# Liquid autosampler for a gas chromatograph

**Who and why**
- Routine laboratories inject by hand; results vary and the chromatograph idles overnight. They need a sampler that stands over the inlet and works through a set of vials alone.
- Middle-priced. Cost matters, but repeatable injection comes first. 200 a year.

**Work**
- Holds 24 sample vials (2 ml, 11.6 x 32 mm) and four for rinse and waste (4 ml, 14.7 x 45 mm).
- Takes a 10 µl syringe: barrel 6.6 mm, needle 0.64 x 51 mm, scale 60 mm, side port 66 mm above the barrel's lower end. The plunger needs up to 10 N.
- Injects 0.5 to 8 µl, in steps of 0.01 µl or finer.
- Any vial is ready within 2 s. The needle moves at 250 mm/s or more and reaches 35 mm below the inlet's top.
- Inlet septa resist with 10 N, vial septa with 2.5 N.

**The chromatograph**
- Inlet top 23 mm above the deck, and hot. A second inlet 64 mm in front, with a 26 mm flange 6 mm above the deck, stays clear.
- Feet may stand only from 70 mm left to 50 mm right of the inlet. The deck can be tapped M3 there.
- Lifts off without workshop tools; the needle returns within 0.5 mm.

**Limits**
- 250 wide, 310 deep, 530 mm above the deck, closed. 8 kg.
- Survives a 50 N sideways knock at the top.
- 24 V, 60 W supply. Serial line, start and ready signals.

**Solvent and safety**
- 20 ml of rinse solvent (hexane, isopropanol), under nitrogen at 0.5 bar from a line of up to 10 bar. A full spill stays off the electrics.
- No drive runs while the needle space is open. The needle must not drop when power fails, and a hand must be able to free it.

The designer's answer:

## What the needle asks for

Positions are in mm from the needle line and the deck: x right, y back, z up.

A 0.64 mm needle is the weakest link. Standing 51 mm free it buckles at π²EI/(2L)² = 15,400/102² ≈ 1.5 N, and the septum asks for 10 N. Guided near its tip, the free length is 48.5 mm between a fixed end and a pinned one: 15,400/(0.7 × 48.5)² ≈ 13 N. So a sprung foot must travel with the needle and guide it down to the septum. The same foot holds the vial down as the needle leaves.

The carriage weighs about 0.6 kg, or 6 N. Its worst load is pulling out of the inlet: 6 + 10 N, plus 3 N to accelerate, about 19 N.

## One fixed needle line

| Choice | Worked at the brief's limits | Result |
|---|---|---|
| Vials in a 4 x 7 grid, needle carried over them | At 16 mm pitch, 48 x 96 mm of sideways travel; two more slides, and each must return the needle to the inlet | Loses |
| Carousel beside the needle | One rotary axis; the needle never leaves the inlet's line | Chosen |
| Carriage on a 4 mm lead screw | 250/4 = 62 rev/s, 3,750 rpm: too fast for a small stepper | Loses |
| Carriage on a toothed belt | 26 teeth x 2.5 = 65 mm a turn; 300 mm/s needs 4.6 rev/s | Chosen |
| Base bolted straight to the deck | Tools and realignment at every inlet service | Loses |
| Three posts that stay on the deck | Sampler lifts off its set nuts | Chosen |

The carousel's vial circle has a radius of 85 mm. Samples stand 11° apart, a 16.3 mm pitch for cup rims of 15.5. A notch 43 mm wide lets the carriage plunge through the tray.

## Two rods, one of them short

The carriage runs on two hardened 8 mm rods with three ball bushings. The right rod stands in the base plate. The left one would pass 78 mm from the tray's axis, inside its 95 mm radius, so it ends on a bracket at z = 118, 11 mm above the vial caps. The left bushing floats 0.3 mm either way toward the right rod, so small pitch errors do not spring the rods.

Travel is 172 mm. At the bottom the needle tip is 16 mm below the deck, 39 mm below the inlet's top.

## Drives

- **Carriage.** The 0.4 N m stepper gives 0.4/0.01035 = 38.6 N at the belt; we rate it at 30 N against 19 needed. A spring-applied brake of 0.25 N m holds 24 N against the carriage's 6. A hand can still push the carriage up with 24 + 6 = 30 N, and up to 10 N more while the septum grips the needle.
- **Tray.** The same stepper through 20:80 teeth gives 1.6 N m, rated at 1. Half a turn at 150°/s takes 1.2 s; at 120°/s it would take 1.5 s, too long after a lift from the bottom of the inlet. A sixteenth step is 0.45°/16, or 0.04 mm at the vials.
- **Plunger.** A 0.1 N m stepper with a 4 mm lead screw is rated at 20 N against 10. A full step is 0.02 mm, or 0.0033 µl. The 70 mm stroke takes the plunger tip about 5 mm past the side port, so solvent can flush the barrel.
- **Foot.** No motor. The spring has 0.5 mm wire, 6 mm mean diameter and 32 coils: about 0.079 N/mm. Compressed by 38.6 mm at rest it gives 3.05 N; at full lift, 81.1 mm, 6.4 N.

## Standing beside hot inlets

Each post's foot is 12 mm wide and 4 thick. It slides 1.5 mm every way under two M3 screws, to bring the needle over the inlet once. The front foot is turned so that a flat faces the second inlet: 1.1 mm clear in plan at mid-slide, and always 2 mm below its flange.

The carousel pulls the weight left, where feet are not allowed. The rear post already stands beside the reservoir, with 1 mm between its knob and the wall. By estimate the loaded centre of mass lies 6.5 mm inside the line between the front and rear posts. A steel shell helps, since it stands well to the right of that line; in aluminium it would lose about 0.8 kg and most of the margin. Unclamped, the right levelling nut's 7.9 mm stem in its 8.5 mm lug catches a tilt.

Sleeve nuts, 7.9 in 8.0 mm sockets, centre and clamp the front and rear posts. The front one has a coin slot, reached through the tray's notch. The rear one is 102 mm tall, so fingers reach it above the reservoir.

A 50 N knock at the top, taken about the middle of the posts, pulls the right one with 50 × 453/65 ≈ 350 N, or 21 MPa in its 4.6 mm neck.

## Keeping solvent in its place

The bottle hangs by its cap in the reservoir's lid. The gas passes a 0.5 bar regulator with relief, then a venting cock. A glass tube surrounds the bottle: 57 ml inside, less 30 ml of bottle, leaves 27 ml for a 20 ml spill.

The solvent tube and a flat cable reach the carriage in one rolling loop of 19 mm radius, each in its own lane. The tray's motor and sensor leads run in a groove under the base plate.

## Pieces at 200 a year

That volume pays for one simple mould, the sample cup at 4,800 a year. Most of the rest comes from bar, plate or sheet.

| Pieces | Material | Process and what it asks |
|---|---|---|
| Base plate, tray, rod block, bearing block, carriage plate, shelf, slider, foot | aluminium 6061-T6 | Milled; inside corners carry a cutter radius |
| Bearing housing, hub, drum | aluminium 6061-T6 | Turned |
| Post lug | 42CrMo4 | Milled |
| Posts, nuts, knobs, spindle, needle guide | stainless 303 | Turned; thread reliefs |
| Chassis, shell, connector panel, reservoir back | steel DC01 | Laser cut and bent; clinch nuts in all but the shell |
| Head, lids, reservoir housing | aluminium 5052-H32 | Laser cut, bent where needed |
| Door | acrylic | Laser cut, bent hot |
| Nose guide, syringe holder, latch | acetal | Milled |
| Sample cups; wash cups | acetal | Moulded with draft; turned |
| Cable troughs and clamps | PA12 | Printed |
| Bottle cap; stem | PTFE; stainless 316 | Turned |

Bought: motors, brake, belts, pulleys, rods, bushings, bearings, sensors, valve, gas parts, glassware, connectors and fixings.

## Building and servicing it

The carousel bearing, tray motor and belt go on the base plate first, then chassis, carriage motor and rods. The carriage is built aside and lowered on to the rods; the loop is clamped and the belt fitted. Boards and covers follow. The sampler is levelled on its posts and the levelling nuts are locked; then it is slid until the needle enters the inlet, and the posts' feet are tightened.

For refilling, the foot is raised, the centre cap unscrews by hand and the tray slides out to the front. The syringe comes out after two thumbscrews, its latch and the solvent tube on its side port.

## Check against the brief

- Vials: met, 24 and 4.
- Syringe: met; 6.7 mm seats take the 6.6 mm barrel, and the stroke passes the side port at 66 mm.
- Plunger force: met, 20 N rated against 10.
- Dose step: met, 0.0033 µl against 0.01. Accuracy over 0.5 to 8 µl: to be tested.
- Vial change: not shown yet; the sum from the bottom of the inlet rests on assumed accelerations and leaves out settling, so it has to be tested. The lift takes 127/300 = 0.42 s and half a turn 180/150 = 1.2 s. Speeding up and slowing down add 300/5,000 = 0.06 s for the carriage, at 5 m/s², and 150/1,200 = 0.13 s for the tray, at 1,200°/s²: about 1.8 s in all. At 120°/s it would be 2.02 s before the carriage's own acceleration.
- Needle: 300 mm/s, to be tested under load; depth met, 39 mm against 35.
- Inlet septum: 13 N buckling load against 10, to be tested. Vial hold-down: met, 3.05 N at the lowest against 2.5.
- Heat: only the needle and its stainless guide touch the inlet. How warm the acetal nose guide gets, 12 mm above it at full depth, has to be measured.
- Second inlet: nothing touches it, but access from above is not free. The base plate overhangs its left side, 19 mm above its top and to 2.8 mm from its axis, and the tray's rim comes to 3.3 mm; a hand syringe's barrel alone needs 3.3. The plate must be cut back there, and the tray turned with its notch to that inlet for access, unless the buyer, still to be asked, needs no such access.
- Foot area: met; feet reach 63 mm left of 70 allowed, and 45 mm right of 50, plus 1.5 of slide.
- Lift-off: met, with fingers and a coin. Return within 0.5 mm: to be tested; the sockets add 0.1 mm of play.
- Size: met, about 225 x 276 x 476 mm against 250 x 310 x 530, with tray, gas lever and lid screws.
- Mass: 6.5 to 7.5 kg by estimate, which leaves at least 0.5 kg for the guard, the leak protection and the catch; to be weighed with them on.
- Knock: to be tested, post bending above all.
- Power: to be tested. Brake and valve take 7.6 W of the 60.
- Signals: met, two D-sub sockets: one wired for the serial line, one for start and ready.
- Solvent supply: met; a 20 ml bottle, and a regulator that takes up to 10 bar and gives 0.5.
- Spill: met at the bottle, 27 ml; missed for a leak at the stem, at the valve or along the tube, which nothing catches. Such a leak must be caught before it reaches the electrics; how to do that along the rolling loop has to be worked out.
- Open needle space: missed in part. The door's switch cuts the drivers' enable line and the brake's current, but below the door, from z = 140 down, needle and tray stay within reach while the drives run. A guard that opens for refilling must close off that space, with its switch in the same enable line; it must leave the second inlet clear, and its weight counts against the tipping margin. Its form, and how it opens for the tray to slide out, have to be worked out.
- Power failure: met, 24 N against 6. Freeing the needle by hand: met, 30 to 40 N.
- Price: not costed; to be worked out at 200 a year.

A weak spot I do not accept: the small tipping margin before the clamps are done up. The right post needs a spring catch that grips the lug as the sampler is set down, and that fingers release. Where it grips has to be worked out: the levelling nut's stem has only 0.95 mm of wall round its M6 thread, too little for a deep groove.

Weak spots I accept: a tray that counts steps after one index mark, which it meets again before every injection; and bushings without extra dust seals. Not the acrylic door: isopropanol, a rinse solvent here, can craze it, so a sheet that withstands it must be chosen.

To the buyer: the model below still lacks the guard, the protection from solvent leaks and the post's catch. All three must be in place, and the door's sheet and the second inlet settled, before we release it.

design.py (build123d, millimetres) builds the pieces and their assembly, and ends with product, the parts list, where each made piece names the folder of its shop programs. Its other words: bodies: what moves as one, the first standing still; joins: how the copies of a body hold; joints: a tree, each at 0 in the pose drawn; after: joints that move first; holds_by: the pair that keeps a setting, or hand, or load; stops: copies that meet at the end of a range; couples: gears, screws, belts and cables; springs: their two ends; cables: drawn only; order: each copy with the way it comes from, and how far; show: about six seconds of the product at work; stands: false if it is held, hung or bolted down; mounted: what a wall, door or bench holds; part_of: the larger machine; digs: goes into the ground; yearly: how many are made in a year; spec: the ratings, loads, sizes and flows of such a product; drives: what moves each axis; tools: tool points with their payload; unit: two parts of one bought reducer or screw. Part 1 of 4:

FILE: design.py
"""Liquid autosampler for a gas chromatograph: a tower with a belt-driven syringe carriage, and a side carousel of 28 vials.

The origin lies on the needle line, at the feet of the posts. Tower and carriage pieces are built about that line."""

import math
from collections import namedtuple

from build123d import *


UP, DOWN, BACK, FRONT, RIGHT, LEFT = (0, 0, 1), (0, 0, -1), (0, 1, 0), (0, -1, 0), (1, 0, 0), (-1, 0, 0)
PITCH = {2: 0.4, 2.5: 0.45, 3: 0.5, 4: 0.7, 5: 0.8, 6: 1, 6.35: 25.4 / 28}
CLEAR = {2: 2.4, 2.5: 2.9, 3: 3.4, 4: 4.5, 5: 5.5, 6: 6.6}
SINK = {3: 6.8, 4: 9}  # ISO 10642
LEAD_IN, CLINCH_HOLE, PRESS, GLUE_GAP = 0.3, 4.2, 0.03, 0.1

# ---------------------------------------------------------------- base
PLATE_Z, PLATE_T = 42, 10
DECK = PLATE_Z + PLATE_T
PLATE_LEFT, PLATE_FRONT, PLATE_STEP, PLATE_BAY = -155, -68, 20, -23
POSTS = [(-18, -55), (-53.5, 134), (36, 10)]  # front, rear, and right in the lug; the centre of mass lies between them, so the sampler rests on them unclamped
POST_D, POST_TOP, POST_NUT_D, POST_NUT_L, POST_NUT_FLANGE, REAR_NUT_L = 7, 51, 10, 9, (14, 3.5), 25
POST_FOOT_D, POST_FOOT_H, POST_FLATS, POST_SCREW_R, POST_SLIDE = 30, 4, 12, 10, 1.5  # the posts stay on the chromatograph: each foot slides under two M3 screws of its deck, with ISO 7093 washers, to bring the needle over the inlet
POST_FOOT_ANGLES = (-30, 15, 15)  # the front foot turns a flat to the second inlet
KNOB_D, KNOB_L, LOCK_HEAD = 10, 9, (13, 2.5)
SOCKET_D, LOCK_SLEEVE, REAR_KNOB_L = 8, 6.5, 102  # sleeve nuts centre and clamp the sampler on its front and rear posts; the rear one is tall, so that fingers reach it above the reservoir
LUG_BORE, NUT_STEM_L, KNOB_STUD = 8.5, 20.5, 7  # the lug slips over the stem of its levelling nut, and a knob clamps it; with all three undone the sampler lifts off
LUG_X, LUG_FRONT, LUG_Z, TONGUE = (27, 42), 2, (38, 59), (36.5, 46)
LUG_SCREWS = [(32, 27), (32, 40)]
FEET, FOOT_PEG = [(-84, -60), (29, 96), (-23, 33), (-147, 143)], (8, 9)
TIE_DOWNS = [(-137, -55), (-130, -53), (-136, 18), (-149, 22), (-149, 36)]
COVER_T = 3
PLATE_NOTCH_X, PLATE_NOTCH_W, PLATE_NOTCH_H, PLATE_NOTCH_END = -7.5, 6, 2.5, 42  # under the step of the plate
COVER_SCREWS = [(-115, -53), (-39, -53), (-115, 45), (-38, 60), (-116, 140), (-38, 90)]

# ---------------------------------------------------------------- carousel
TRAY = (-84, -13)
VIAL_R = math.hypot(*TRAY)
TRAY_POSE = 7.5
TRAY_D, TRAY_T, TRAY_Z = 190, 5, 87
TRAY_TOP = TRAY_Z + TRAY_T
NOTCH_HALF, NOTCH_R, NOTCH_CORNER, HORN_R = 21.5, 56, 8, 5
SAMPLES = [53.5 + 11 * k for k in range(24)]
WASHES = [22.5, 38.5, -38.5, -22.5]
SAMPLE_SEAT, WASH_SEAT, CAP_TOP = 14.2, 17, 107
SAMPLE_FLOOR, WASH_FLOOR = 19, 32.5  # below the top of the tray
DOME_D, DOME_H, DOME_EDGE = 72, 16, 14
PEG_AT, PEG_D, PEG_H = (42.5, 214), 7, 12
DRIVE_PIN, DRIVE_PIN_L, CAP_STUD_L = (22, 180), 8, 20  # a pin clocks the tray; the cap is a hand screw, M6, that keeps it down under the needle
DRUM_D, DRUM_WALL, DRUM_H = 76, 2, 33
DRUM_SCREWS, DRUM_SCREW_Z = (15, 195), 4
# Housing, bearings, hub, index fork and belt drive
FLANGE_D, FLANGE_T, BOSS_D, HOUSING_H, SPIGOT_D = 71.8, 12, 40, 27, 60
HOUSING_SCREW_R, RETAINER_SCREW_R, RETAINER_T = 33, 16, 1.5
BEARING_BORE, BEARING_D, BEARING_W, BEARING_Z = 12, 24, 6, (9.5, 19.5)  # 6901-2Z
HUB_D, HUB_T, SKIRT_L, SKIRT_WALL, INDEX_SLOT = 56, 7.5, 15, 2, (3, 6)
INDEX_ANGLE, INDEX_R, INDEX_WIRE = -60, 27, (32.5, -22)
SPINDLE_Z, SPINDLE_TOP, WHEEL_BORE, HUB_BORE, FLAT_DEPTH, KEY_ANGLE = 42, TRAY_Z + 2.5, 8, 10, 0.5, 37.5
TRAY_LAND, NOSE_TAPER = 1 + LEAD_IN, 0.6  # spindle and pin end 2.5 up in the tray, on a short land and a taper: with the cap off, the tray is eased over them and slid out to the front
TRAY_MOTOR = (TRAY[0], TRAY[1] + 128.6)  # belt 360-2GT-6 on 20 and 80 teeth
PINION_D, WHEEL_D, WHEEL_W, WHEEL_Z, MOTOR_SPACER = 12.2, 50.4, 7, 43, 12
WHEEL_FLANGE, WHEEL_RIM, WHEEL_HUB_D, WHEEL_HUB, WHEEL_SCREW_Z = 54, 1.5, 25, 16.5, 12.5  # stock 2GT pulley, 18 long, with two flanges and two M4 set screws in its hub
TENSION, SLACKEN = 2, 5  # the motor slides out to tension the belt, and in to let it over the pulleys' flanges
MOTOR_SLIDE, SLIDE_AT = TENSION + SLACKEN, (TRAY_MOTOR[0], TRAY_MOTOR[1] + (TENSION - SLACKEN) / 2)
CHANNEL_W, CHANNEL_DEPTH, MOTOR_POCKET, MOTOR_POCKET_R = 6, 8, (40, 40 + MOTOR_SLIDE, 6), 4
WIRE_GROOVE, LEAD_SLOT, TOWER_RISER, TOWER_RISER_D, MOTOR_RISER, MOTOR_RISER_SIZE = (5, 6), 4, (-46, 102), 14, (-74, 143), (16, 7)  # the risers pass a JST XH plug of four ways

# ---------------------------------------------------------------- tower
TOWER_LEFT, TOWER_RIGHT, TOWER_FRONT, TOWER_BACK, TOWER_TOP = -59, 41, -19, 119, 474
SKIN, LID_T, CORNER, SEAM = 1.5, 2, 9, 2
EAVES = TOWER_TOP - LID_T
DOOR_Z, DOOR_T, DOOR_EDGE, DOOR_SCREW_Y = (140.5, 389), 3, 1, -5.5
HEAD_Z, OPENING_TOP, OPENING_LEFT, OPENING_RIGHT = 390, 141, 88, 20.5
CATCHES, CATCH_SCREWS, MAGNET_X = (156.5, 373.5), (-5, 5), 32.5  # the lower magnet holds the door, the upper one works its switch
HINGES, HINGE_AXIS, HINGE_SCREWS = (165, 365), (TOWER_LEFT - 2, 1.5), (-7, 7)
LAMP_X, LAMPS = 19.5, (453.5, 445, 436.5, 424)
PORT, SIDE_SCREW, REAR_SCREW = (99, 53.5), (33, 46.5), (28, 47)
PORT_D, PORT_SLOT = 12, 10
SIDE_SEAM, SEAM_GAP = 76, 0.3  # the left wall is a panel of its own
SHELL_SCREWS, SIDE_SCREWS = [(84, z) for z in (150, 300, 450)], [(68, z) for z in (150, 180, 350, 380, 450)]
VENT, VENT_Z, SIDE_VENTS, REAR_VENTS = (3, 30), 440, range(18, 47, 7), range(-37, 20, 7)
WEB_Y, CHASSIS_T, CHASSIS_RIGHT = 55, 2, 39
WEB_BACK, CHASSIS_LEFT = WEB_Y + CHASSIS_T, TOWER_LEFT + SKIN
GUARD_X, GUARD_ANGLE, GUARD_L = -12, 38, 55
FLANGE_END = 91  # flanges, their screws and dowels
CHASSIS_SCREWS, CHASSIS_DOWELS = [(x, y) for x in (1, 24) for y in (66, 84)], [(12.5, 68), (12.5, 85)]
LID_SCREWS = [(x, y) for x in (-40, 22) for y in (67, 83)]
GROMMETS, GROMMET_HOLE, HARNESS_HOLE = [(-23, 172), (-35, 354), (-22, 422)], (12, 10), (28, 24)  # hole and bore; the upper two pass a JST XH plug of eight ways
PANEL_X, PANEL_W, PANEL_TOP, PANEL_T, PANEL_TOE = -19, 40, 205, 1.5, 103
PANEL_FEET, PANEL_SCREWS = [(PANEL_X + s * 8, 108) for s in (-1, 1)], [(PANEL_X + s * 12, 200) for s in (-1, 1)]
DSUBS, DSUB_PITCH, JACK_Z, SWITCH_Z = (85, 122), 25, 152, 178
BOARD_AT, BOARD_SIZE, BOARD_T, STANDOFF_L = (-8, 241), (84, 114), 1.6, 12
BOARD_HOLES = [(u, v) for u in (-36, 36) for v in (-52, 0, 52)]
# JST plugs: series and ways, place. Plugs that fit each other's headers have the same pin-out: the supply is a VH, the door's switch and the lines to the chromatograph are PH
SOCKETS = {"J1": ("VH2", 26, -38), "J2": ("XH4", -22, -51), "J3": ("XH4", 21, -51), "J4": ("XH8", 20, 38), "J5": ("XH3", 7, 51), "J6": ("XH3", 7, -51),
           "J7": ("PH2", -5, 51), "J8": ("XH2", -22, 51), "J9": ("XH2", -6, -51), "J10": ("XH5", 22, 51), "J11": ("PH3", 10, -38), "J12": ("PH4", -5, -38)}
Series = namedtuple("Series", "pitch ends across height mated amps grams")  # ends: what the header is longer than its row of pins; grams: for each way
JST = {"PH": Series(2, 3.9, (-2.8, 1.7), 6, 8, 2, 0.15), "XH": Series(2.5, 4.9, (-3.4, 2.35), 7, 9.8, 3, 0.25), "VH": Series(3.96, 3.9, (-4.8, 3.7), 10.9, 16.5, 10, 0.7)}
PLUG_KINDS = {kind: (JST[kind[:2]], int(kind[2:])) for kind, _, _ in sorted(SOCKETS.values())}
LAMP_BOARD_AT, LAMP_BOARD_SIZE, LAMP_SPACER = (21, 439), (28, 54), 65
LAMP_HOLES, LAMP_SOCKET = [(8, -21), (8, 21)], (-9.5, 0)
VALVE_AT, VALVE_SCREWS, VALVE_OUTLET, TUBE_PORT, TUBE_HOLE, TUBE_CLIPS = (-42, 165), (-14, 14), 4.5, (45, 165), 5, [(29, 190), (29, 290)]
# The reed stands off the steel on two spacers, with one end over the magnet: the shut door gives 9 mT along it, a gap of 9 mm only 1 mT
REED_AT, REED_CASE, REED_SCREWS, REED_SPACER = (7, CATCHES[1] + 7), (8, 28, 6), (-10, 10), 4
EARTH_AT = (22, 160)

# ---------------------------------------------------------------- carriage drive
TRAVEL = (-127, 45)
ROD_X, ROD_Y, ROD_D, ROD_SEAT = 19, 30, 8, 6
BELT_X, BELT_Y, BELT_W, BELT_PITCH, PULLEY_TEETH, PULLEY_D = 11.5, 45, 6, 2.5, 26, 20.2  # T2.5
PULLEY_Z, BELT_L = 83.5, 780
IDLER_Z = PULLEY_Z + (BELT_L - PULLEY_TEETH * BELT_PITCH) / 2
NEMA17, NEMA14, PILOT = 31, 26, 22
BRAKE_D, BRAKE_L, BRAKE_SCREW_R, MOTOR_TAIL = 39, 14, 16.5, 12  # a spring-applied brake on the motor's rear shaft holds the carriage anywhere without power
BRACKET_X, BRACKET_Z, BRACKET_SHELF, BRACKET_LEG, BRACKET_TOP, BRACKET_FRONT = (-26, -2), 118, 10, 6, 160, 22
BRACKET_SCREWS, BRACKET_DOWELS = [(-20, 149), (-8, 149)], [(-22, 156), (-6, 156)]
BUFFER, BUFFER_BORE = 3, 7.5
# The carriage, apart from its foot
BLOCK_Z, BLOCK_H, BLOCK_HALF, BLOCK_BACK, BUSHING_D, BUSHING_L = 259.5, 68.5, 28.5, 40, 15, 24  # LM8UU, in 15 H7
BUSHING_LIP, BUSHING_PLAY, BUSHING_FLOAT, ROD_HOLE = 2, 0.25, 0.3, 9  # the bushings lie between a lip and a plate, with end play for each; the left one floats toward the right one, so the rods are never sprung
BUSHING_PLATE_T, BUSHING_PLATE_FRONT, BUSHING_PLATE_SCREWS = 1.5, 20, [(-6, 34), (6, 34)]
RIB_X, RIB_BACK = (BELT_X - PULLEY_D / 2, 13), 52
CLAMP_Z, CLAMP_H, CLAMP_FRONT, CLAMP_SCREW_Y, CLAMP_SCREWS, BELT_BACK = 311, 24, 33, 42, (-6, 6), 0.6
GROOVES = [CLAMP_Z + BELT_PITCH * k for k in range(-4, 5)]
HOME_PIN = (6.5, ROD_Y)
TOP_Z, TOP_T, TOP_X, TOP_FRONT = BLOCK_Z + BLOCK_H + TRAVEL[1] + BUFFER, 12, (-29, 34), 23
TOP_SCREWS, TOP_DOWEL, BELT_WINDOW = (-20, 29), -10, (-2, 24.5, 42)
SPINE_Y, SPINE_T, SPINE_HALF, SPINE_HEAD_X = 12, 5, 11, (-3, 18)
SPINE_BACK = SPINE_Y + SPINE_T
SEAT_DEPTH, SEAT_PLAY, SEAT_TAP = 1, 0.02, 9.5  # nose guide, syringe holder and motor shelf each lie in a cross groove of the carriage plate, on a dowel
SEAT_Y = SPINE_Y + SEAT_DEPTH
NOSE_DOWEL, HOLDER_DOWEL_X, SHELF_DOWEL_X, NOSE_TAB = (19, 4), 13.5, 7.5, (22.5, 8)
BLOCK_SCREWS, BLOCK_DOWELS = [(-5, 266), (6.5, 266), (6.5, 310)], [(-5, 276), (6.5, 296)]
NOSE_Z, NOSE_T, HOLDER_Z, HOLDER_T, HOLDER_FRONT, SEAT_SCREWS = 162, 10, 238, 10, -6, (-5.5, 5.5)
HOLDER_TOP = HOLDER_Z + HOLDER_T
BARREL_D, NEEDLE_D, NEEDLE_L, BARREL_SEAT, LATCH_SCREW_X = 6.6, 0.64, 51, 6.7, 14  # 10 microlitre syringe, 23 gauge
STROKE, LEAD, SCREW_AT, GUIDE_AT = 70, 4, (-25, 3.5), (-10, 3.5)
SLIDER_Z, SLIDER_T, SLIDER_RIGHT, BUTTON_Z, NUT_SCREWS, BUSH_D, BUSH_L = 258, 14, 18, 264, (-8, 8), 7, 32
SHELF_Z, SHELF_T, SHELF_LEFT, SHELF_SCREWS = HOLDER_TOP + BUSH_L + STROKE, 8, -43, (1.5, 13.5)
LEAD_CLIP_X, LEAD_CLIPS, BLOCK_TUBE_CLIP, CLIP_STANDS = 23, (268, 318), (-18, 272), 2
SHELF_TOP = SHELF_Z + SHELF_T
FOOT_Z, FOOT_T, FOOT_ROD_X, FOOT_ROD_Y, GUIDE_TIP = 114, 5.5, 14, 8, 109.5
FOOT_LIFT = NOSE_Z - FOOT_Z - FOOT_T
CLIP_T, SPRING_D, SPRING_WIRE, SPRING_FREE, SPRING_COILS = 0.6, 6.5, 0.5, 104, 32
SPRING_Z = NOSE_Z + NOSE_T + CLIP_T
FORK_T, FORK_SCREWS = 6, [(-4, -10), (4, -10)]
INDEX_FORK_SCREWS = [(-4, 7), (4, 7)]
INLETS, INLET_TOP = [(0, 0), (0, -64)], 23  # the chromatograph's own: only what the needle works on

# ---------------------------------------------------------------- rolling loop
# The flat cable and the solvent tube hang side by side between a clamp on the carriage and a clamp on the web. They roll at 19 mm radius from one trough into the other, each in its lane.
# 155 mm lie between the clamps: 4.5 mm or more stay straight under each clamp at the ends of the travel
RIBBON_X, RIBBON_T, RIBBON_LANE, TUBE_D, TUBE_LANE, LOOP_Z = -43.5, 1, 11, 1.6, 2.5, 263  # eight ways at 1.27
TROUGH_FLOOR, TROUGH_H, TROUGH_WALL, TROUGH_Y = 1.5, 6.5, 4.5, 12.5
TUBE_X = RIBBON_X + RIBBON_LANE / 2 + TROUGH_WALL + TUBE_LANE / 2
CARRIAGE_CLAMP_Z, CARRIAGE_TROUGH_L, WEB_CLAMP_Z, WEB_TROUGH_L = 334, 98, 294, 99
LOOP_CLAMP_W, LOOP_CLAMP_T, SQUEEZE = 6, 3.5, 0.3
JUNCTION, JUNCTION_Z, JUNCTION_SCREWS, TROUGH_EAR_T, TROUGH_EAR_SCREWS = (19, 8, 7), 342.5, (-3, 3), 4, (-3, 10)

# ---------------------------------------------------------------- solvent reservoir
BOX_LEFT, BOX_RIGHT, BOX_FRONT, BOX_BACK, BOX_H, BOX_CORNER, BOX_LID_T = -147, -59.5, 87, 151, 84, 5, 3
BOX_TOP = DECK + BOX_H + BOX_LID_T
BOTTLE, WINDOW = (-122.5, 116), (16, 14, 64)
BOX_FLANGE, BOX_SCREW_Y, BOX_SCREW_Z = 137, 142, (18, 68)
BOX_FEET, BOX_LID_SCREWS, GAS_HOLE = (-135, -105), (-135, -72), (-141, 133)
GAS_INLET_X, GAS_COCK_X, GAS_Z, UNION_STUD = -77, -97, 122, 12  # the gas passes a regulator with a relief, then a cock that shuts it off and vents the bottle
REGULATOR, GAS_COCK = (16, 22), (14, 24)  # diameter and length
CATCH_TUBE, CATCH_TUBE_SEAT, CATCH_TUBE_AT = (38, 1.4, 60), (38.5, 6), (BOTTLE[0] - 2.5, BOTTLE[1])  # a glass tube keeps a leak from motor, belt and wires: round the bottle it holds 27 ml, more than the bottle full to the brim
BOX_VENTS, BOX_VENT_Z = range(-98, -69, 7), 40  # let out the heat of the tray motor and any vapour
CAP_D, CAP_H, CAP_SPIGOT, CAP_DROP, NECK_DEPTH = 42, 8, 35, 17, 12
STEM_D, STEM_H, STEM_THREAD, NIPPLE_Z, NIPPLE_ANGLE = 6.35, 18, 7, 7, 135  # 1/4-28 UNF
STEM_COLLAR, STEM_RING, STEM_GLAND = (14, 2), (6, 1.5), (9.1, 1.15)  # the stem's collar lies flush in the cap, on an O-ring


# ================================================================ drawing aids
def polar(r, angle, about=(0, 0)):
    return about[0] + r * math.cos(math.radians(angle)), about[1] + r * math.sin(math.radians(angle))


def square(side, about=(0, 0)):
    return [(about[0] + i * side / 2, about[1] + j * side / 2) for i in (-1, 1) for j in (-1, 1)]


def rect(x0, x1, y0, y1, r=0):
    return [(x0, y0, r), (x1, y0, r), (x1, y1, r), (x0, y1, r)]


def outline(corners):
    """A face through corners (x, y) or (x, y, radius)."""
    spots, bends = [Vector(c[0], c[1]) for c in corners], []
    for k, c in enumerate(corners):
        p, r = spots[k], c[2] if len(c) > 2 else 0
        a, b = (spots[k - 1] - p).normalized(), (spots[(k + 1) % len(spots)] - p).normalized()
        half = math.acos(max(-1, min(1, a.dot(b)))) / 2
        bends.append((p + a * (r / math.tan(half)), p + (a + b).normalized() * (r / math.sin(half) - r), p + b * (r / math.tan(half))) if r else (p,))
    edges = []
    for here, there in zip(bends, bends[1:] + bends[:1]):
        if len(here) == 3:
            edges.append(Edge.make_three_point_arc(*here))
        if (there[0] - here[-1]).length > 1e-6:
            edges.append(Edge.make_line(here[-1], there[0]))
    face = Face(Wire(edges))
    return face if face.normal_at().Z > 0 else -face


def strip(line, t, r):
    """The section of a sheet t thick that follows this middle line, with bends of inner radius r."""
    spots, sides = [Vector(*p) for p in line], ([], [])
    ways = [(b - a).normalized() for a, b in zip(spots, spots[1:])]
    for k, p in enumerate(spots):
        a, b = ways[max(k - 1, 0)], ways[min(k, len(ways) - 1)]
        mitre, turn = Vector(-a.Y - b.Y, a.X + b.X) * (t / 2 / (1 + a.dot(b))), a.cross(b).Z
        for s, side in zip((1, -1), sides):
            q = p + mitre * s
            side.append((q.X, q.Y, 0 if abs(turn) < 1e-9 else r if turn * s > 0 else r + t))
    return outline(sides[0] + sides[1][::-1])


def level(z):
    return Plane.XY.offset(z)


def upright(y):
    """The plane (x, z) at y; it looks to the front."""
    return Plane.XZ.offset(-y)


def side(x):
    """The plane (y, z) at x; it looks to the right."""
    return Plane.YZ.offset(x)


def half_section(profile):
    return Plane.XZ * outline(profile)


def facing(at, way):
    """The place at this point whose z points that way."""
    return Location(Plane(at, x_dir=BACK if abs(way[0]) > 0.99 else RIGHT if abs(way[0]) < 1e-9 else UP, z_dir=way))


Holes = namedtuple("Holes", "kind d points along depth through mouth")


def drilled(d, points, along, depth, through=True):
    return Holes("drill", d, points, along, depth, through, 0)


def sunk(m, points, along, depth):
    return Holes("drill", CLEAR[m], points, along, depth, True, SINK[m])


def reamed(d, points, along, depth, through=True):
    return Holes("ream", d, points, along, depth, through, d + 2 * LEAD_IN)


def pressed(d, points, along, depth, through=True):
    """Reamed undersize, for a pin or bushing of this diameter."""
    return reamed(d - PRESS, points, along, depth, through)


def bored(d, points, along, depth):
    """A seat with a flat floor, bored to H7."""
    return Holes("bore", d, points, along, depth, False, d + 2 * LEAD_IN)


def pocketed(d, points, along, depth):
    """A seat with a flat floor, for a glued magnet of this diameter."""
    return Holes("flat", d + GLUE_GAP, points, along, depth, False, 0)


def clinched(points, along, t):
    """For self-clinching nuts, which stand on the far side of the sheet."""
    return Holes("clinch", CLINCH_HOLE, points, along, t, True, 0)


def chamfered(d, points, along, size=LEAD_IN):
    """A lead-in at the far end of a hole."""
    return Holes("chamfer", d, points, along, size + LEAD_IN, True, d + 2 * size)


def tapped(m, points, along, depth, through=False):
    return Holes("tap", m, points, along, depth, through, 0)


def pilot(h):
    """Diameter and full depth of the drill that goes ahead of a tap, reamer or boring head."""
    if h.kind == "bore":
        return h.d - 0.5, h.depth
    if h.kind == "tap":
        return round((h.d - PITCH[h.d]) * 20 + 0.01) / 20, h.depth + (0 if h.through else 2 * PITCH[h.d])
    return (round((h.d - 0.2) * 20) / 20, h.depth + (0 if h.through else 0.6)) if h.kind == "ream" else (h.d, h.depth)


def cut_holes(*groups):
    """Sinks these holes into the part that is being built."""
    for h in groups:
        core, deep = pilot(h)
        mouth = [(0, 0.2), (h.mouth / 2, 0.2), (h.mouth / 2, 0), (h.d / 2, (h.d - h.mouth) / 2)] if h.mouth else [(0, 0.2), (h.d / 2, 0.2)]
        end = [(h.d / 2, -h.depth), (core / 2, -h.depth), (core / 2, -deep), (0, -deep)] if deep > h.depth else [(h.d / 2, -h.depth), (0, -h.depth)]
        tool = Solid.revolve(half_section(mouth + end), 360, Axis.Z)
        add([facing(p, tuple(-Vector(h.along))) * tool for p in h.points], mode=Mode.SUBTRACT)


def at_z(points, z):
    return [(x, y, z) for x, y in points]


def at_y(points, y):
    return [(x, y, z) for x, z in points]


def at_x(points, x):
    return [(x, y, z) for y, z in points]


def radial(r, angle, z):
    """A point on a cylinder, and the way from it to the axis."""
    return [(*polar(r, angle), z)], (*polar(-1, angle), 0)


def seats(h, lift=0):
    """Places for the screws or pins of these holes, lifted off the mouth."""
    out = -Vector(h.along)
    return [facing(Vector(p) + out * lift, tuple(out)) for p in h.points]


def behind(*groups):
    """Places for the nuts on the far side of these holes."""
    return [facing(Vector(p) + Vector(h.along) * h.depth, h.along) for h in groups for p in h.points]


def clinch_places(holes):
    return behind(*(h for h in holes.values() if h.kind == "clinch"))


def threads(*groups):
    return [{"male": False, "d": h.d, "pitch": PITCH[h.d], "from": list(p), "to": list(Vector(p) + Vector(h.along) * h.depth)} for h in groups if h.kind == "tap" for p in h.points]


def thread(male, d, z0, z1, pitch=None):
    return {"male": male, "d": d, "pitch": pitch or PITCH[d], "from": [0, 0, z0], "to": [0, 0, z1]}


def make_round(profile, *holes):
    """A turned piece, from its half section (r, z)."""
    with BuildPart() as piece:
        revolve(half_section(profile), Axis.Z)
        cut_holes(*holes)
    return piece.part


# ================================================================ base
PLATE_RIGHT, PLATE_BACK = TOWER_RIGHT - SKIN, TOWER_BACK - SKIN
PLATE_EAR, PLATE_BAY_FRONT, PLATE_BAY_BACK = (-2, -54), -38, (0, 26)
PORT_BAY_X, PORT_BAY_Y, PLATE_SHOULDER = 34, (PORT[0] - 10, PORT[0] + 10), (-24, -57)
PLATE_OUTLINE = [(PLATE_LEFT, PLATE_FRONT, 6), (PLATE_EAR[0], PLATE_FRONT, 8), (*PLATE_EAR, 8), (PLATE_BAY, PLATE_BAY_FRONT, 10), (PLATE_BAY, PLATE_STEP, 10), (*PLATE_BAY_BACK, 10),
                 (LUG_X[0], PLATE_STEP), (PLATE_RIGHT, PLATE_STEP, 1), (PLATE_RIGHT, PORT_BAY_Y[0]), (PORT_BAY_X, PORT_BAY_Y[0], 5), (PORT_BAY_X, PORT_BAY_Y[1], 5), (PLATE_RIGHT, PORT_BAY_Y[1]),
                 (PLATE_RIGHT, PLATE_BACK, 2), (PLATE_SHOULDER[0], PLATE_BACK, 10), (PLATE_SHOULDER[1], BOX_BACK, 6), (PLATE_LEFT, BOX_BACK, 6)]
BELT_SLANT = math.degrees(math.asin((WHEEL_D - PINION_D) / 2 / math.dist(TRAY, TRAY_MOTOR)))
BELT_RUNS = [[polar(WHEEL_D / 2 - 0.3, a, TRAY), polar(PINION_D / 2, a, TRAY_MOTOR)] for a in (BELT_SLANT, 180 - BELT_SLANT)]
PINION_HOLE, INDEX_RISER = 19, polar(*INDEX_WIRE, TRAY)
WIRE_WAY_X, WIRE_PASS_X = -45, -62.5  # the groove passes between the rear post and the motor's screws
WIRE_WAY = [INDEX_RISER, (WIRE_WAY_X, -25), (WIRE_WAY_X, 90), TOWER_RISER, (WIRE_PASS_X, 120), (WIRE_PASS_X, MOTOR_RISER[1]), MOTOR_RISER]
INDEX_SLOT_WAY = [polar(SPIGOT_D / 2 - LEAD_SLOT, INDEX_WIRE[1], TRAY), INDEX_RISER]
NOTCH_WAY = [(PLATE_NOTCH_X, PLATE_STEP - PLATE_NOTCH_W), (PLATE_NOTCH_X, PLATE_NOTCH_END)]
PLATE_HOLES = {
    "sockets": reamed(SOCKET_D, at_z(POSTS[:2], PLATE_T), DOWN, LOCK_SLEEVE + 0.5, False),
    "posts": Holes("drill", CLEAR[6], at_z(POSTS[:2], 0), UP, PLATE_T, True, CLEAR[6] + 2 * LEAD_IN),
    "chassis": tapped(5, at_z(CHASSIS_SCREWS, PLATE_T), DOWN, PLATE_T, True),
    "housing": tapped(3, at_z([polar(HOUSING_SCREW_R, 90 * k, TRAY) for k in range(4)], PLATE_T), DOWN, PLATE_T, True),
    "lug": tapped(4, at_z(LUG_SCREWS, PLATE_T), DOWN, PLATE_T, True),
    "feet": tapped(4, at_z(FEET, PLATE_T), DOWN, PLATE_T, True),
    "tie-downs": tapped(4, at_z(TIE_DOWNS, PLATE_T), DOWN, PLATE_T, True),
    "dowels": pressed(4, at_z(CHASSIS_DOWELS, PLATE_T), DOWN, 6, False),
    "rod": reamed(ROD_D, [(ROD_X, ROD_Y, PLATE_T)], DOWN, ROD_SEAT, False),
    "tower wires": drilled(TOWER_RISER_D, [(*TOWER_RISER, PLATE_T)], DOWN, PLATE_T),
    "panel": sunk(3, at_z(PANEL_FEET, 0), UP, PLATE_T),
    "cover": tapped(3, at_z(COVER_SCREWS, 0), UP, 6.5),
    "reservoir": sunk(3, at_z([(x, BOX_SCREW_Y) for x in BOX_FEET], 0), UP, PLATE_T),
    "side": tapped(3, [(PLATE_RIGHT, SIDE_SCREW[0], SIDE_SCREW[1] - PLATE_Z)], LEFT, 8),
    "rear": tapped(3, [(REAR_SCREW[0], PLATE_BACK, REAR_SCREW[1] - PLATE_Z)], FRONT, 8)}


def make_base_plate():
    with BuildPart() as plate:
        extrude(outline(PLATE_OUTLINE), PLATE_T)
        with BuildSketch():  # the belt runs in two channels
            for a, b in BELT_RUNS:
                SlotArc(Edge.make_line(a, b), CHANNEL_W)
        extrude(amount=CHANNEL_DEPTH, mode=Mode.SUBTRACT)
        with BuildSketch():  # room for the heads of the motor screws
            with Locations(SLIDE_AT):
                RectangleRounded(*MOTOR_POCKET[:2], MOTOR_POCKET_R)
        extrude(amount=MOTOR_POCKET[2], mode=Mode.SUBTRACT)
        with BuildSketch():  # wire groove
            for a, b in zip(WIRE_WAY, WIRE_WAY[1:]):
                SlotArc(Edge.make_line(a, b), WIRE_GROOVE[0])
        extrude(amount=WIRE_GROOVE[1], mode=Mode.SUBTRACT)
        with BuildSketch():
            SlotArc(Edge.make_line(*NOTCH_WAY), PLATE_NOTCH_W)
        extrude(amount=PLATE_NOTCH_H, mode=Mode.SUBTRACT)
        with BuildSketch(level(PLATE_T)):  # seat of the catch tube
            with Locations(CATCH_TUBE_AT):
                Circle(CATCH_TUBE_SEAT[0] / 2)
        extrude(amount=-CATCH_TUBE_SEAT[1], mode=Mode.SUBTRACT)
        with BuildSketch():  # the index sensor's lead is laid in from the side, the motor's goes through with its plug on
            SlotArc(Edge.make_line(*INDEX_SLOT_WAY), LEAD_SLOT)
            with Locations(MOTOR_RISER):
                SlotOverall(*MOTOR_RISER_SIZE)
        extrude(amount=PLATE_T, mode=Mode.SUBTRACT)
        with BuildSketch():  # both pulleys pass through; the motor slides in slots to tension the belt
            with Locations(TRAY):
                Circle(SPIGOT_D / 2)
            with Locations(SLIDE_AT):
                SlotCenterToCenter(MOTOR_SLIDE, PINION_HOLE, rotation=90)
            with Locations(*square(NEMA17, SLIDE_AT)):
                SlotCenterToCenter(MOTOR_SLIDE, CLEAR[3], rotation=90)
        extrude(amount=PLATE_T, mode=Mode.SUBTRACT)
        cut_holes(*PLATE_HOLES.values())
    return plate.part


COVER_X, COVER_Y, COVER_BEVEL, COVER_R, COVER_NOTCH, COVER_RECESS = (-122, -31), (-61, 148), (-58, 119), 3, 10, (WHEEL_FLANGE + 3, 1.5)
COVER_HOLES = sunk(3, at_z(COVER_SCREWS, 0), UP, COVER_T)


def make_belt_cover():
    (left, right), (front, back) = COVER_X, COVER_Y
    with BuildPart() as cover:
        with BuildSketch():
            add(outline([(*corner, COVER_R) for corner in ((left, front), (right, front), (right, COVER_BEVEL[1]), (COVER_BEVEL[0], back), (left, back))]))
            with Locations((FEET[0][0], FEET[0][1] - COVER_NOTCH / 2)):  # notch round the front foot
                SlotCenterToCenter(COVER_NOTCH, FOOT_PEG[0] + 1, rotation=90, mode=Mode.SUBTRACT)
            with Locations(polar(COVER_NOTCH / 2, 45, POSTS[1])):  # notch round the rear post's nut
                SlotCenterToCenter(COVER_NOTCH, POST_NUT_D + 1, rotation=45, mode=Mode.SUBTRACT)
        extrude(amount=COVER_T)
        with BuildSketch(level(COVER_T)):  # room for the lower flange of the tray pulley
            with Locations(TRAY):
                Circle(COVER_RECESS[0] / 2)
        extrude(amount=-COVER_RECESS[1], mode=Mode.SUBTRACT)
        cut_holes(COVER_HOLES)
    return cover.part


M6_RELIEF, RELIEF_W, NUT_SKIRT, NUT_CHAMFER = 4.6, 1.5, (POST_D + 0.2, 4.2), 0.4
POST_SHOULDER = PLATE_Z - POST_NUT_L
POST_HOLES = drilled(3 + 2 * POST_SLIDE, [(0, s * POST_SCREW_R, POST_FOOT_H) for s in (-1, 1)], DOWN, POST_FOOT_H)


def make_post():
    r, neck, foot = POST_D / 2, M6_RELIEF / 2, POST_FOOT_D / 2
    with BuildPart() as post:
        revolve(half_section([(0, 0), (foot, 0), (foot, POST_FOOT_H - LEAD_IN), (foot - LEAD_IN, POST_FOOT_H), (r, POST_FOOT_H, 0.5), (r, POST_SHOULDER), (neck, POST_SHOULDER), (neck, POST_SHOULDER + RELIEF_W),
                              (3, POST_SHOULDER + RELIEF_W), (3, POST_TOP - 0.7), (neck, POST_TOP), (0, POST_TOP)]), Axis.Z)
        with BuildSketch():  # flats, to clear the inlets
            Rectangle(2 * POST_FOOT_D, POST_FOOT_D)
            Rectangle(POST_FLATS, POST_FOOT_D, mode=Mode.SUBTRACT)
        extrude(amount=POST_FOOT_H, mode=Mode.SUBTRACT)
        cut_holes(POST_HOLES)
    return post.part


SLEEVE_D, COIN_SLOT, NUT_STEM_BORE, NUT_STEM_THREAD = SOCKET_D - 0.1, (1.5, 1), 6.2, 16.5
NUT_TOP, REAR_SKIRT = POST_NUT_L + NUT_STEM_L, NUT_SKIRT[1] + REAR_NUT_L - POST_NUT_L


def levelling_nut(top, skirt_depth=NUT_SKIRT[1]):
    """Knurled M6 nut that the sampler stands on; its skirt covers the end of the post's thread. top: its outline from the knurl round to the skirt's floor."""
    r, skirt = POST_NUT_D / 2, NUT_SKIRT[0] / 2
    return make_round([(skirt, 0), (r - NUT_CHAMFER, 0), (r, NUT_CHAMFER), *top, (top[-1][0], skirt_depth), (skirt, skirt_depth)])


def make_post_nut():
    """Its stem rises through the lug and takes the lock knob."""
    r, stem, z = POST_NUT_D / 2, SLEEVE_D / 2, NUT_TOP - NUT_STEM_THREAD
    return levelling_nut([(r, POST_NUT_L - 0.2), (r - 0.2, POST_NUT_L), (stem, POST_NUT_L), (stem, NUT_TOP - LEAD_IN), (stem - LEAD_IN, NUT_TOP), (3, NUT_TOP), (3, z), (NUT_STEM_BORE / 2, z)])


def make_front_post_nut():
    r, z = POST_NUT_FLANGE[0] / 2, POST_NUT_L - POST_NUT_FLANGE[1]
    return levelling_nut([(POST_NUT_D / 2, z), (r - NUT_CHAMFER, z), (r, z + NUT_CHAMFER), (r, POST_NUT_L - NUT_CHAMFER), (r - NUT_CHAMFER, POST_NUT_L), (3, POST_NUT_L)])


def make_rear_post_nut():
    return levelling_nut([(POST_NUT_D / 2, REAR_NUT_L - 0.2), (POST_NUT_D / 2 - 0.2, REAR_NUT_L), (3, REAR_NUT_L)], REAR_SKIRT)


def knob_head(top):
    return [(KNOB_D / 2, 0), (KNOB_D / 2, top - 0.6), (KNOB_D / 2 - 0.6, top), (0, top)]


def make_lock_knob():
    """Knurled screw, M6, that clamps the lug on its levelling nut."""
    neck = M6_RELIEF / 2
    return make_round([(0, -KNOB_STUD), (neck, -KNOB_STUD), (3, 0.7 - KNOB_STUD), (3, -RELIEF_W), (neck, -RELIEF_W), (neck, 0), *knob_head(KNOB_L)])


REAR_KNOB_HOLE = tapped(6, [(0, 0, -LOCK_SLEEVE)], UP, 10)


def make_rear_lock_knob():
    """Sleeve nut, M6, with a knurled top, that clamps the plate on the rear post"""
    sleeve = SLEEVE_D / 2
    return make_round([(0, -LOCK_SLEEVE), (sleeve - LEAD_IN, -LOCK_SLEEVE), (sleeve, LEAD_IN - LOCK_SLEEVE), (sleeve, 0), *knob_head(REAR_KNOB_L)], REAR_KNOB_HOLE)


def make_sleeve_nut():
    """The same for the front post, with a head that the cups pass over."""
    r, sleeve, top = LOCK_HEAD[0] / 2, SLEEVE_D / 2, LOCK_HEAD[1]
    with BuildPart() as nut:
        revolve(half_section([(3, -LOCK_SLEEVE), (sleeve - LEAD_IN, -LOCK_SLEEVE), (sleeve, LEAD_IN - LOCK_SLEEVE), (sleeve, 0), (r, 0), (r, top - NUT_CHAMFER), (r - NUT_CHAMFER, top), (3, top)]), Axis.Z)
        with BuildSketch(level(top)):
            Rectangle(LOCK_HEAD[0], COIN_SLOT[0])
        extrude(amount=-COIN_SLOT[1], mode=Mode.SUBTRACT)
    return nut.part


LUG_H, TONGUE_Z = LUG_Z[1] - LUG_Z[0], DECK - LUG_Z[0]
LUG_HOLES = {"post": Holes("drill", LUG_BORE, [(*POSTS[2], 0)], UP, LUG_H, True, LUG_BORE + 0.4),
             "screws": drilled(CLEAR[4], at_z(LUG_SCREWS, TONGUE_Z), UP, LUG_H - TONGUE_Z)}


def make_post_lug():
    with BuildPart() as lug:
        extrude(outline(rect(*LUG_X, LUG_FRONT, PLATE_STEP, 1)), LUG_H)
        tongue = [(LUG_X[0], PLATE_STEP - 2), (LUG_X[1] - 1, PLATE_STEP - 2), (LUG_X[1] - 1, PLATE_STEP), (TONGUE[0], PLATE_STEP, 3.5), (*TONGUE, 2), (LUG_X[0], TONGUE[1], 2)]
        extrude(level(TONGUE_Z) * outline(tongue), LUG_H - TONGUE_Z)  # lies on the base plate
        cut_holes(*LUG_HOLES.values())
    return lug.part


# ================================================================ carousel
INDEX_FORK = Rot(0, 0, INDEX_ANGLE) * Pos(INDEX_R, 0, FLANGE_T)
SPIGOT_H, SPIGOT_BORE, WHEEL_ROOF, RECESS_D, BEARING_PLAY, LIP_D, RETAINER_D = 1.5, 56, 0.5, 40, 0.2, 21, 39
LIP_Z, KEY_WAYS, KEY_WAY_D = BEARING_Z[1] + BEARING_W + BEARING_PLAY, [TRAY_POSE + KEY_ANGLE + a for a in (0, 90)], 4.2
HOUSING_HOLES = {
    "screws": drilled(CLEAR[3], at_z([polar(HOUSING_SCREW_R, 90 * k) for k in range(4)], FLANGE_T), DOWN, FLANGE_T),
    "retainer": tapped(3, at_z([polar(RETAINER_SCREW_R, 90 + 120 * k) for k in range(3)], BEARING_Z[0]), UP, 6),
    "fork": tapped(2, [tuple((INDEX_FORK * Pos(*p)).position) for p in INDEX_FORK_SCREWS], DOWN, 5),
    **{f"drum {a}": tapped(3, *radial(FLANGE_D / 2, a, DRUM_SCREW_Z), 5.5) for a in DRUM_SCREWS},
    **{f"key {a:g}": drilled(KEY_WAY_D, *radial(FLANGE_D / 2, a, WHEEL_Z + WHEEL_SCREW_Z - DECK), (FLANGE_D - RECESS_D) / 2 + 0.5) for a in KEY_WAYS}}  # these reach the pulley's set screws
LEAD_NOTCH = [polar(r, INDEX_WIRE[1]) for r in (FLANGE_D / 2 + LEAD_SLOT, INDEX_WIRE[0])]


def make_bearing_housing():
    """The bearings go in from below, up to a lip; under them a recess takes the retainer and the pulley's hub."""
    seat, lip, spigot, flange, ring, recess = BEARING_D / 2, LIP_D / 2, SPIGOT_D / 2 - 0.05, FLANGE_D / 2, SPIGOT_BORE / 2, RECESS_D / 2
    with BuildPart() as housing:
        revolve(half_section([(ring, -SPIGOT_H), (spigot - 0.4, -SPIGOT_H), (spigot, 0.4 - SPIGOT_H), (spigot, 0), (flange, 0), (flange, FLANGE_T - 0.5), (flange - 0.5, FLANGE_T), (BOSS_D / 2, FLANGE_T, 0.4),
                              (BOSS_D / 2, HOUSING_H), (lip, HOUSING_H), (lip, LIP_Z), (seat, LIP_Z), (seat, BEARING_Z[0] + 0.5), (seat + 0.5, BEARING_Z[0]), (recess, BEARING_Z[0], 0.4),
                              (recess, WHEEL_ROOF), (ring, WHEEL_ROOF, 0.4)]), Axis.Z)
        with BuildSketch():  # the index sensor's lead is laid into this notch, and the drum closes it
            SlotArc(Edge.make_line(*LEAD_NOTCH), LEAD_SLOT)
        extrude(amount=FLANGE_T, mode=Mode.SUBTRACT)
        cut_holes(*HOUSING_HOLES.values())
    return housing.part


def make_retainer():
    with BuildPart() as retainer:
        with BuildSketch():
            Circle(RETAINER_D / 2)
            Circle(LIP_D / 2, mode=Mode.SUBTRACT)
            with Locations(*[p[:2] for p in HOUSING_HOLES["retainer"].points]):
                Circle(CLEAR[3] / 2, mode=Mode.SUBTRACT)
        extrude(amount=RETAINER_T)
    return retainer.part


SPINDLE_L, WHEEL_SEAT, HUB_SEAT = SPINDLE_TOP - SPINDLE_Z, WHEEL_Z + WHEEL_HUB - SPINDLE_Z, TRAY_Z - HUB_T - SPINDLE_Z
COLLAR, COLLAR_D = (DECK + BEARING_Z[0] + BEARING_W - SPINDLE_Z, DECK + BEARING_Z[1] - SPINDLE_Z), 15
SPINDLE_FLATS, FLAT_L = [(WHEEL_BORE / 2 - FLAT_DEPTH, WHEEL_Z + WHEEL_SCREW_Z - SPINDLE_Z), (HUB_BORE / 2 - FLAT_DEPTH, HUB_SEAT + HUB_T / 2)], 5
BEARING_SEAT = BEARING_BORE + 0.006  # k5
SPINDLE_HOLE = tapped(6, [(0, 0, SPINDLE_L)], DOWN, 10.5)


def make_spindle(stock=0):
    """stock: what the lathe leaves on the bearing seats for grinding."""
    end, nose, seat, collar = WHEEL_BORE / 2 - 0.02, HUB_BORE / 2 - 0.02, BEARING_SEAT / 2 + stock, COLLAR_D / 2
    with BuildPart() as spindle:
        revolve(half_section([(0, 0), (end - 0.4, 0), (end, 0.4), (end, WHEEL_SEAT), (seat - 0.4, WHEEL_SEAT), (seat, WHEEL_SEAT + 0.4), (seat, COLLAR[0]), (collar, COLLAR[0]), (collar, COLLAR[1]), (seat, COLLAR[1]),
                              (seat, HUB_SEAT - LEAD_IN), (seat - LEAD_IN, HUB_SEAT), (nose, HUB_SEAT), (nose, HUB_SEAT + HUB_T + TRAY_LAND), (nose - NOSE_TAPER, SPINDLE_L), (0, SPINDLE_L)]), Axis.Z)
        extrude([side(x) * outline(rect(-nose, nose, z - FLAT_L / 2, z + FLAT_L / 2)) for x, z in SPINDLE_FLATS], 2, mode=Mode.SUBTRACT)  # flats for the set screws
        cut_holes(SPINDLE_HOLE)
    return spindle.part


HUB_SCREW_R, DRIVE_PIN_SEAT = 13, DRIVE_PIN_L - (SPINDLE_TOP - TRAY_Z)
HUB_HOLES = {"pin": pressed(4, [(*polar(*DRIVE_PIN), 0)], DOWN, DRIVE_PIN_SEAT, False),
             "key": drilled(CLEAR[4], *radial(HUB_D / 2, KEY_ANGLE, -HUB_T / 2), HUB_D / 2 - HUB_SCREW_R, False),
             "set screw": tapped(4, *radial(HUB_SCREW_R, KEY_ANGLE, -HUB_T / 2), HUB_SCREW_R - HUB_BORE / 2 + 1, True)}
SLOT_ANGLE = INDEX_ANGLE - TRAY_POSE


def make_hub():
    r, bore = HUB_D / 2, HUB_BORE / 2
    with BuildPart() as hub:
        revolve(half_section([(bore, 0), (r - 0.5, 0), (r, -0.5), (r, -SKIRT_L), (r - SKIRT_WALL, -SKIRT_L), (r - SKIRT_WALL, -HUB_T, 0.4), (bore + LEAD_IN, -HUB_T), (bore, LEAD_IN - HUB_T)]), Axis.Z)
        with BuildSketch(level(-SKIRT_L)):  # index slot in the skirt
            with Locations(polar(INDEX_R, SLOT_ANGLE)):
                Rectangle(6, INDEX_SLOT[0], rotation=SLOT_ANGLE)
        extrude(amount=INDEX_SLOT[1], mode=Mode.SUBTRACT)
        cut_holes(*HUB_HOLES.values())
    return hub.part


DRUM_HOLES = [drilled(CLEAR[3], *radial(DRUM_D / 2, a, DRUM_SCREW_Z), DRUM_WALL + 0.5) for a in DRUM_SCREWS]


def make_drum():
    r, mouth = DRUM_D / 2, HUB_D / 2 + 1
    return make_round([(r - DRUM_WALL + 0.4, 0), (r, 0), (r, DRUM_H, 1), (mouth, DRUM_H), (mouth, DRUM_H - DRUM_WALL), (r - DRUM_WALL, DRUM_H - DRUM_WALL, 0.4), (r - DRUM_WALL, 0.4)], *DRUM_HOLES)


TRAY_HOLES = {
    "sample cups": reamed(SAMPLE_SEAT, at_z([polar(VIAL_R, a) for a in SAMPLES], 0), UP, TRAY_T),
    "wash cups": reamed(WASH_SEAT, at_z([polar(VIAL_R, a) for a in WASHES], 0), UP, TRAY_T),
    "mouths of the sample cups": chamfered(SAMPLE_SEAT, at_z([polar(VIAL_R, a) for a in SAMPLES], TRAY_T), DOWN),
    "mouths of the wash cups": chamfered(WASH_SEAT, at_z([polar(VIAL_R, a) for a in WASHES], TRAY_T), DOWN),
    "spindle": reamed(HUB_BORE, [(0, 0, 0)], UP, TRAY_T),
    "drive pin": reamed(4.05, [(*polar(*DRIVE_PIN), 0)], UP, TRAY_T),
    "peg": sunk(3, [(*polar(*PEG_AT), 0)], UP, TRAY_T)}


def make_tray():
    with BuildPart() as tray:
        with BuildSketch() as disc:
            Circle(TRAY_D / 2)
            add(outline(rect(NOTCH_R, TRAY_D, -NOTCH_HALF, NOTCH_HALF, NOTCH_CORNER)), mode=Mode.SUBTRACT)  # the syringe passes here
            fillet(disc.vertices().sort_by(Axis.X)[-2:], HORN_R)
        extrude(amount=TRAY_T)
        cut_holes(*TRAY_HOLES.values())
    return tray.part

DOME_TAPER, DOME_RISE, CROWN = 3, 2, (14, 40)
DOME_RELIEF, INSERT_D, INSERT_L = (40, 1), 7, 8  # the cap bears on its rim; its stud is locked in a brass insert
INSERT_HOLE = drilled(INSERT_D, [(0, 0, DOME_RELIEF[1])], UP, INSERT_L + 1, False)


def make_tray_cap():
    r, relief = DOME_D / 2, DOME_RELIEF[0] / 2
    return make_round([(relief, 0), (r, 0), (r - DOME_TAPER, DOME_H - DOME_RISE, DOME_EDGE), (CROWN[0], DOME_H, CROWN[1]), (0, DOME_H), (0, DOME_RELIEF[1]), (relief, DOME_RELIEF[1], 0.4)], INSERT_HOLE)


PEG_HOLE = tapped(3, [(0, 0, 0)], UP, 8)


def make_tray_peg():
    return make_round([(0, 0), (PEG_D / 2, 0), (PEG_D / 2, PEG_H, 1), (0, PEG_H)], PEG_HOLE)


CUP_RIM, CUP_RIM_D, CUP_FLOOR_T, CUP_FOOT_D, CUP_BORE = 1, 15.5, 2, 13.6, (12.45, 12.1)
CUP_PRESS, CUP_DRAFT, CUP_GRIP, CUP_RAMP, CUP_PLAY = 0.09, 0.03, 2.5, 1, 0.1  # a cup hangs by its rim, on a short press seat, and pushes out whole from below


def cup_neck(hole, grip, draft=0, r=0):
    """A cup's outline, upward from the ramp of its seat to the underside of its rim; r rounds the corner there."""
    seat = (hole + CUP_PRESS) / 2
    return [((hole - CUP_PLAY) / 2, -grip - CUP_RAMP), (seat - draft, -grip), (seat, 0, r)]


def make_sample_cup():
    """Takes a 2 ml vial, 11.5 to 11.9 x 32. Moulded, with draft inside and out."""
    rim, mouth, floor = CUP_RIM_D / 2, CUP_BORE[0] / 2, -SAMPLE_FLOOR
    return make_round([(0, floor - CUP_FLOOR_T), (CUP_FOOT_D / 2, floor - CUP_FLOOR_T, 0.5), *cup_neck(SAMPLE_SEAT, CUP_GRIP, CUP_DRAFT, 0.25), (rim, 0), (rim - 0.05, CUP_RIM),
                       (mouth + 0.4, CUP_RIM), (mouth, 0.5), (CUP_BORE[1] / 2, floor, 0.5), (0, floor)])


WASH_BORE, WASH_RIM_D, WASH_FLOOR_T = 15.2, 18.5, 4


def make_wash_cup():
    """Takes a 4 ml vial, 14.7 x 45."""
    body, bore, floor = (WASH_SEAT - CUP_PLAY) / 2, WASH_BORE / 2, -WASH_FLOOR
    rim, bottom = WASH_RIM_D / 2, floor - WASH_FLOOR_T
    return make_round([(0, bottom), (body - 0.4, bottom), (body, bottom + 0.4), *cup_neck(WASH_SEAT, TRAY_T), (rim, 0), (rim, CUP_RIM), (bore + 0.4, CUP_RIM), (bore, CUP_RIM - 0.4), (bore, floor), (0, floor)])


# ================================================================ tower
TOP_SCREW_Z = TOP_Z + TOP_T / 2
MOTOR_SCREWS = square(NEMA17, (BELT_X, PULLEY_Z))
BOARD_POSTS = [(BOARD_AT[0] - u, BOARD_AT[1] + v) for u, v in BOARD_HOLES]
LAMP_POSTS = [(LAMP_BOARD_AT[0] + u, LAMP_BOARD_AT[1] + v) for u, v in LAMP_HOLES]
LOOP_SCREWS = [RIBBON_X + s * (RIBBON_LANE + TROUGH_WALL) / 2 for s in (-1, 1)]
WEB_TROUGH_SCREW = (LOOP_SCREWS[1], WEB_TROUGH_L - 6)
CHASSIS_HOLES = {  # drilled after bending
    "trough": tapped(2, at_y([*((x, WEB_CLAMP_Z) for x in LOOP_SCREWS), (WEB_TROUGH_SCREW[0], WEB_CLAMP_Z - WEB_TROUGH_SCREW[1])], WEB_Y), BACK, CHASSIS_T, True),
    "shell": clinched(at_x(SHELL_SCREWS, CHASSIS_LEFT), RIGHT, CHASSIS_T),
    "side panel": clinched(at_x(SIDE_SCREWS, CHASSIS_LEFT), RIGHT, CHASSIS_T),
    "lid": clinched(at_z(LID_SCREWS, EAVES), DOWN, CHASSIS_T),
    "valve": clinched(at_y([(VALVE_AT[0], VALVE_AT[1] + dz) for dz in VALVE_SCREWS], WEB_Y), BACK, CHASSIS_T),
    "lamp spacers": clinched(at_y(LAMP_POSTS, WEB_Y), BACK, CHASSIS_T),
    "earth": clinched(at_y([EARTH_AT], WEB_BACK), FRONT, CHASSIS_T),
    "reed switch": tapped(2, at_x([(REED_AT[0], REED_AT[1] + dz) for dz in REED_SCREWS], CHASSIS_RIGHT), LEFT, CHASSIS_T, True),
    "standoffs": drilled(CLINCH_HOLE, at_y(BOARD_POSTS, WEB_BACK), FRONT, CHASSIS_T),
    "guide dowels": reamed(3, at_y([*BRACKET_DOWELS, (TOP_DOWEL, TOP_SCREW_Z)], WEB_BACK), FRONT, CHASSIS_T),
    "foot dowels": drilled(4.1, at_z(CHASSIS_DOWELS, DECK), UP, CHASSIS_T)}
CHASSIS_FOOT_X, LID_SEAT_X, KEEPER, IDLER_SLOT, KEY_HOLE = (-6, 32), (-48, 30), 14, 8, 6
BLOCK_BOLTS = BRACKET_SCREWS + [(x, TOP_SCREW_Z) for x in TOP_SCREWS]


def make_chassis():
    t = CHASSIS_T
    mid, left, right, low, high = WEB_Y + t / 2, CHASSIS_LEFT + t / 2, CHASSIS_RIGHT - t / 2, DECK + 5, EAVES - 5
    with BuildPart() as chassis:
        extrude(level(low) * strip([(GUARD_X + 3, mid), (right, mid), (right, OPENING_RIGHT + 1.5)], t, t), high - low)  # web and right flange
        extrude(level(OPENING_TOP) * strip([(0, mid), (left, mid), (left, FLANGE_END)], t, t), high - OPENING_TOP)  # left flange
        extrude(level(low) * strip([(0, mid), (GUARD_X, mid), polar(GUARD_L, 180 - GUARD_ANGLE, (GUARD_X, mid))], t, t), OPENING_TOP - 3 - low)  # guard behind the vials
        extrude(side(CHASSIS_FOOT_X[0]) * strip([(mid, low + 5), (mid, DECK + t / 2), (FLANGE_END, DECK + t / 2)], t, t), CHASSIS_FOOT_X[1] - CHASSIS_FOOT_X[0])  # foot
        extrude(side(LID_SEAT_X[0]) * strip([(mid, high - 5), (mid, EAVES - t / 2), (FLANGE_END, EAVES - t / 2)], t, t), LID_SEAT_X[1] - LID_SEAT_X[0])  # seat of the lid
        with BuildSketch(side(CHASSIS_RIGHT - t)):  # the right flange stands on the base plate, and reaches the door
            add(outline(rect(OPENING_RIGHT + 1.5, WEB_Y - 6, DECK, low + 5)))
            add(outline(rect(SEAM + 5, ROD_Y, OPENING_TOP, high)))
            with Locations(REED_AT):  # tab for the reed switch
                RectangleRounded(*REED_CASE[:2], 2)
        extrude(amount=t)
        extrude(level(CATCHES[0] - KEEPER / 2) * strip([(right, SEAM + 10), (right, SEAM + t / 2), (MAGNET_X - KEEPER / 2, SEAM + t / 2)], t, t), KEEPER)  # keeper for the door's magnet
        with BuildSketch(upright(WEB_BACK)):
            with Locations((BELT_X, PULLEY_Z)):
                Circle(PILOT / 2 + 0.15)  # NEMA 17
            with Locations(*MOTOR_SCREWS):
                Circle(CLEAR[3] / 2)
            with Locations(*BLOCK_BOLTS):
                Circle(CLEAR[4] / 2)
            with Locations(GROMMETS[0]):
                Circle(GROMMET_HOLE[0] / 2)
            with Locations(*GROMMETS[1:]):
                Circle(HARNESS_HOLE[0] / 2)
            with Locations((BELT_X, IDLER_Z)):
                SlotCenterToCenter(IDLER_SLOT, CLEAR[5], rotation=90)
        extrude(amount=t, mode=Mode.SUBTRACT)
        cut_holes(drilled(CLEAR[5], at_z(CHASSIS_SCREWS, DECK), UP, t), drilled(KEY_HOLE, [(CHASSIS_RIGHT, ROD_Y, TOP_SCREW_Z)], LEFT, t), *CHASSIS_HOLES.values())
    return chassis.part


HINGE_BOLTS = [z + dz for z in HINGES for dz in HINGE_SCREWS]
SHELL_LEAF_Y = 2 * HINGE_AXIS[1] - DOOR_SCREW_Y
LAMP_HOLE, PANEL_WINDOW = 3.6, (28, SWITCH_Z + 16)
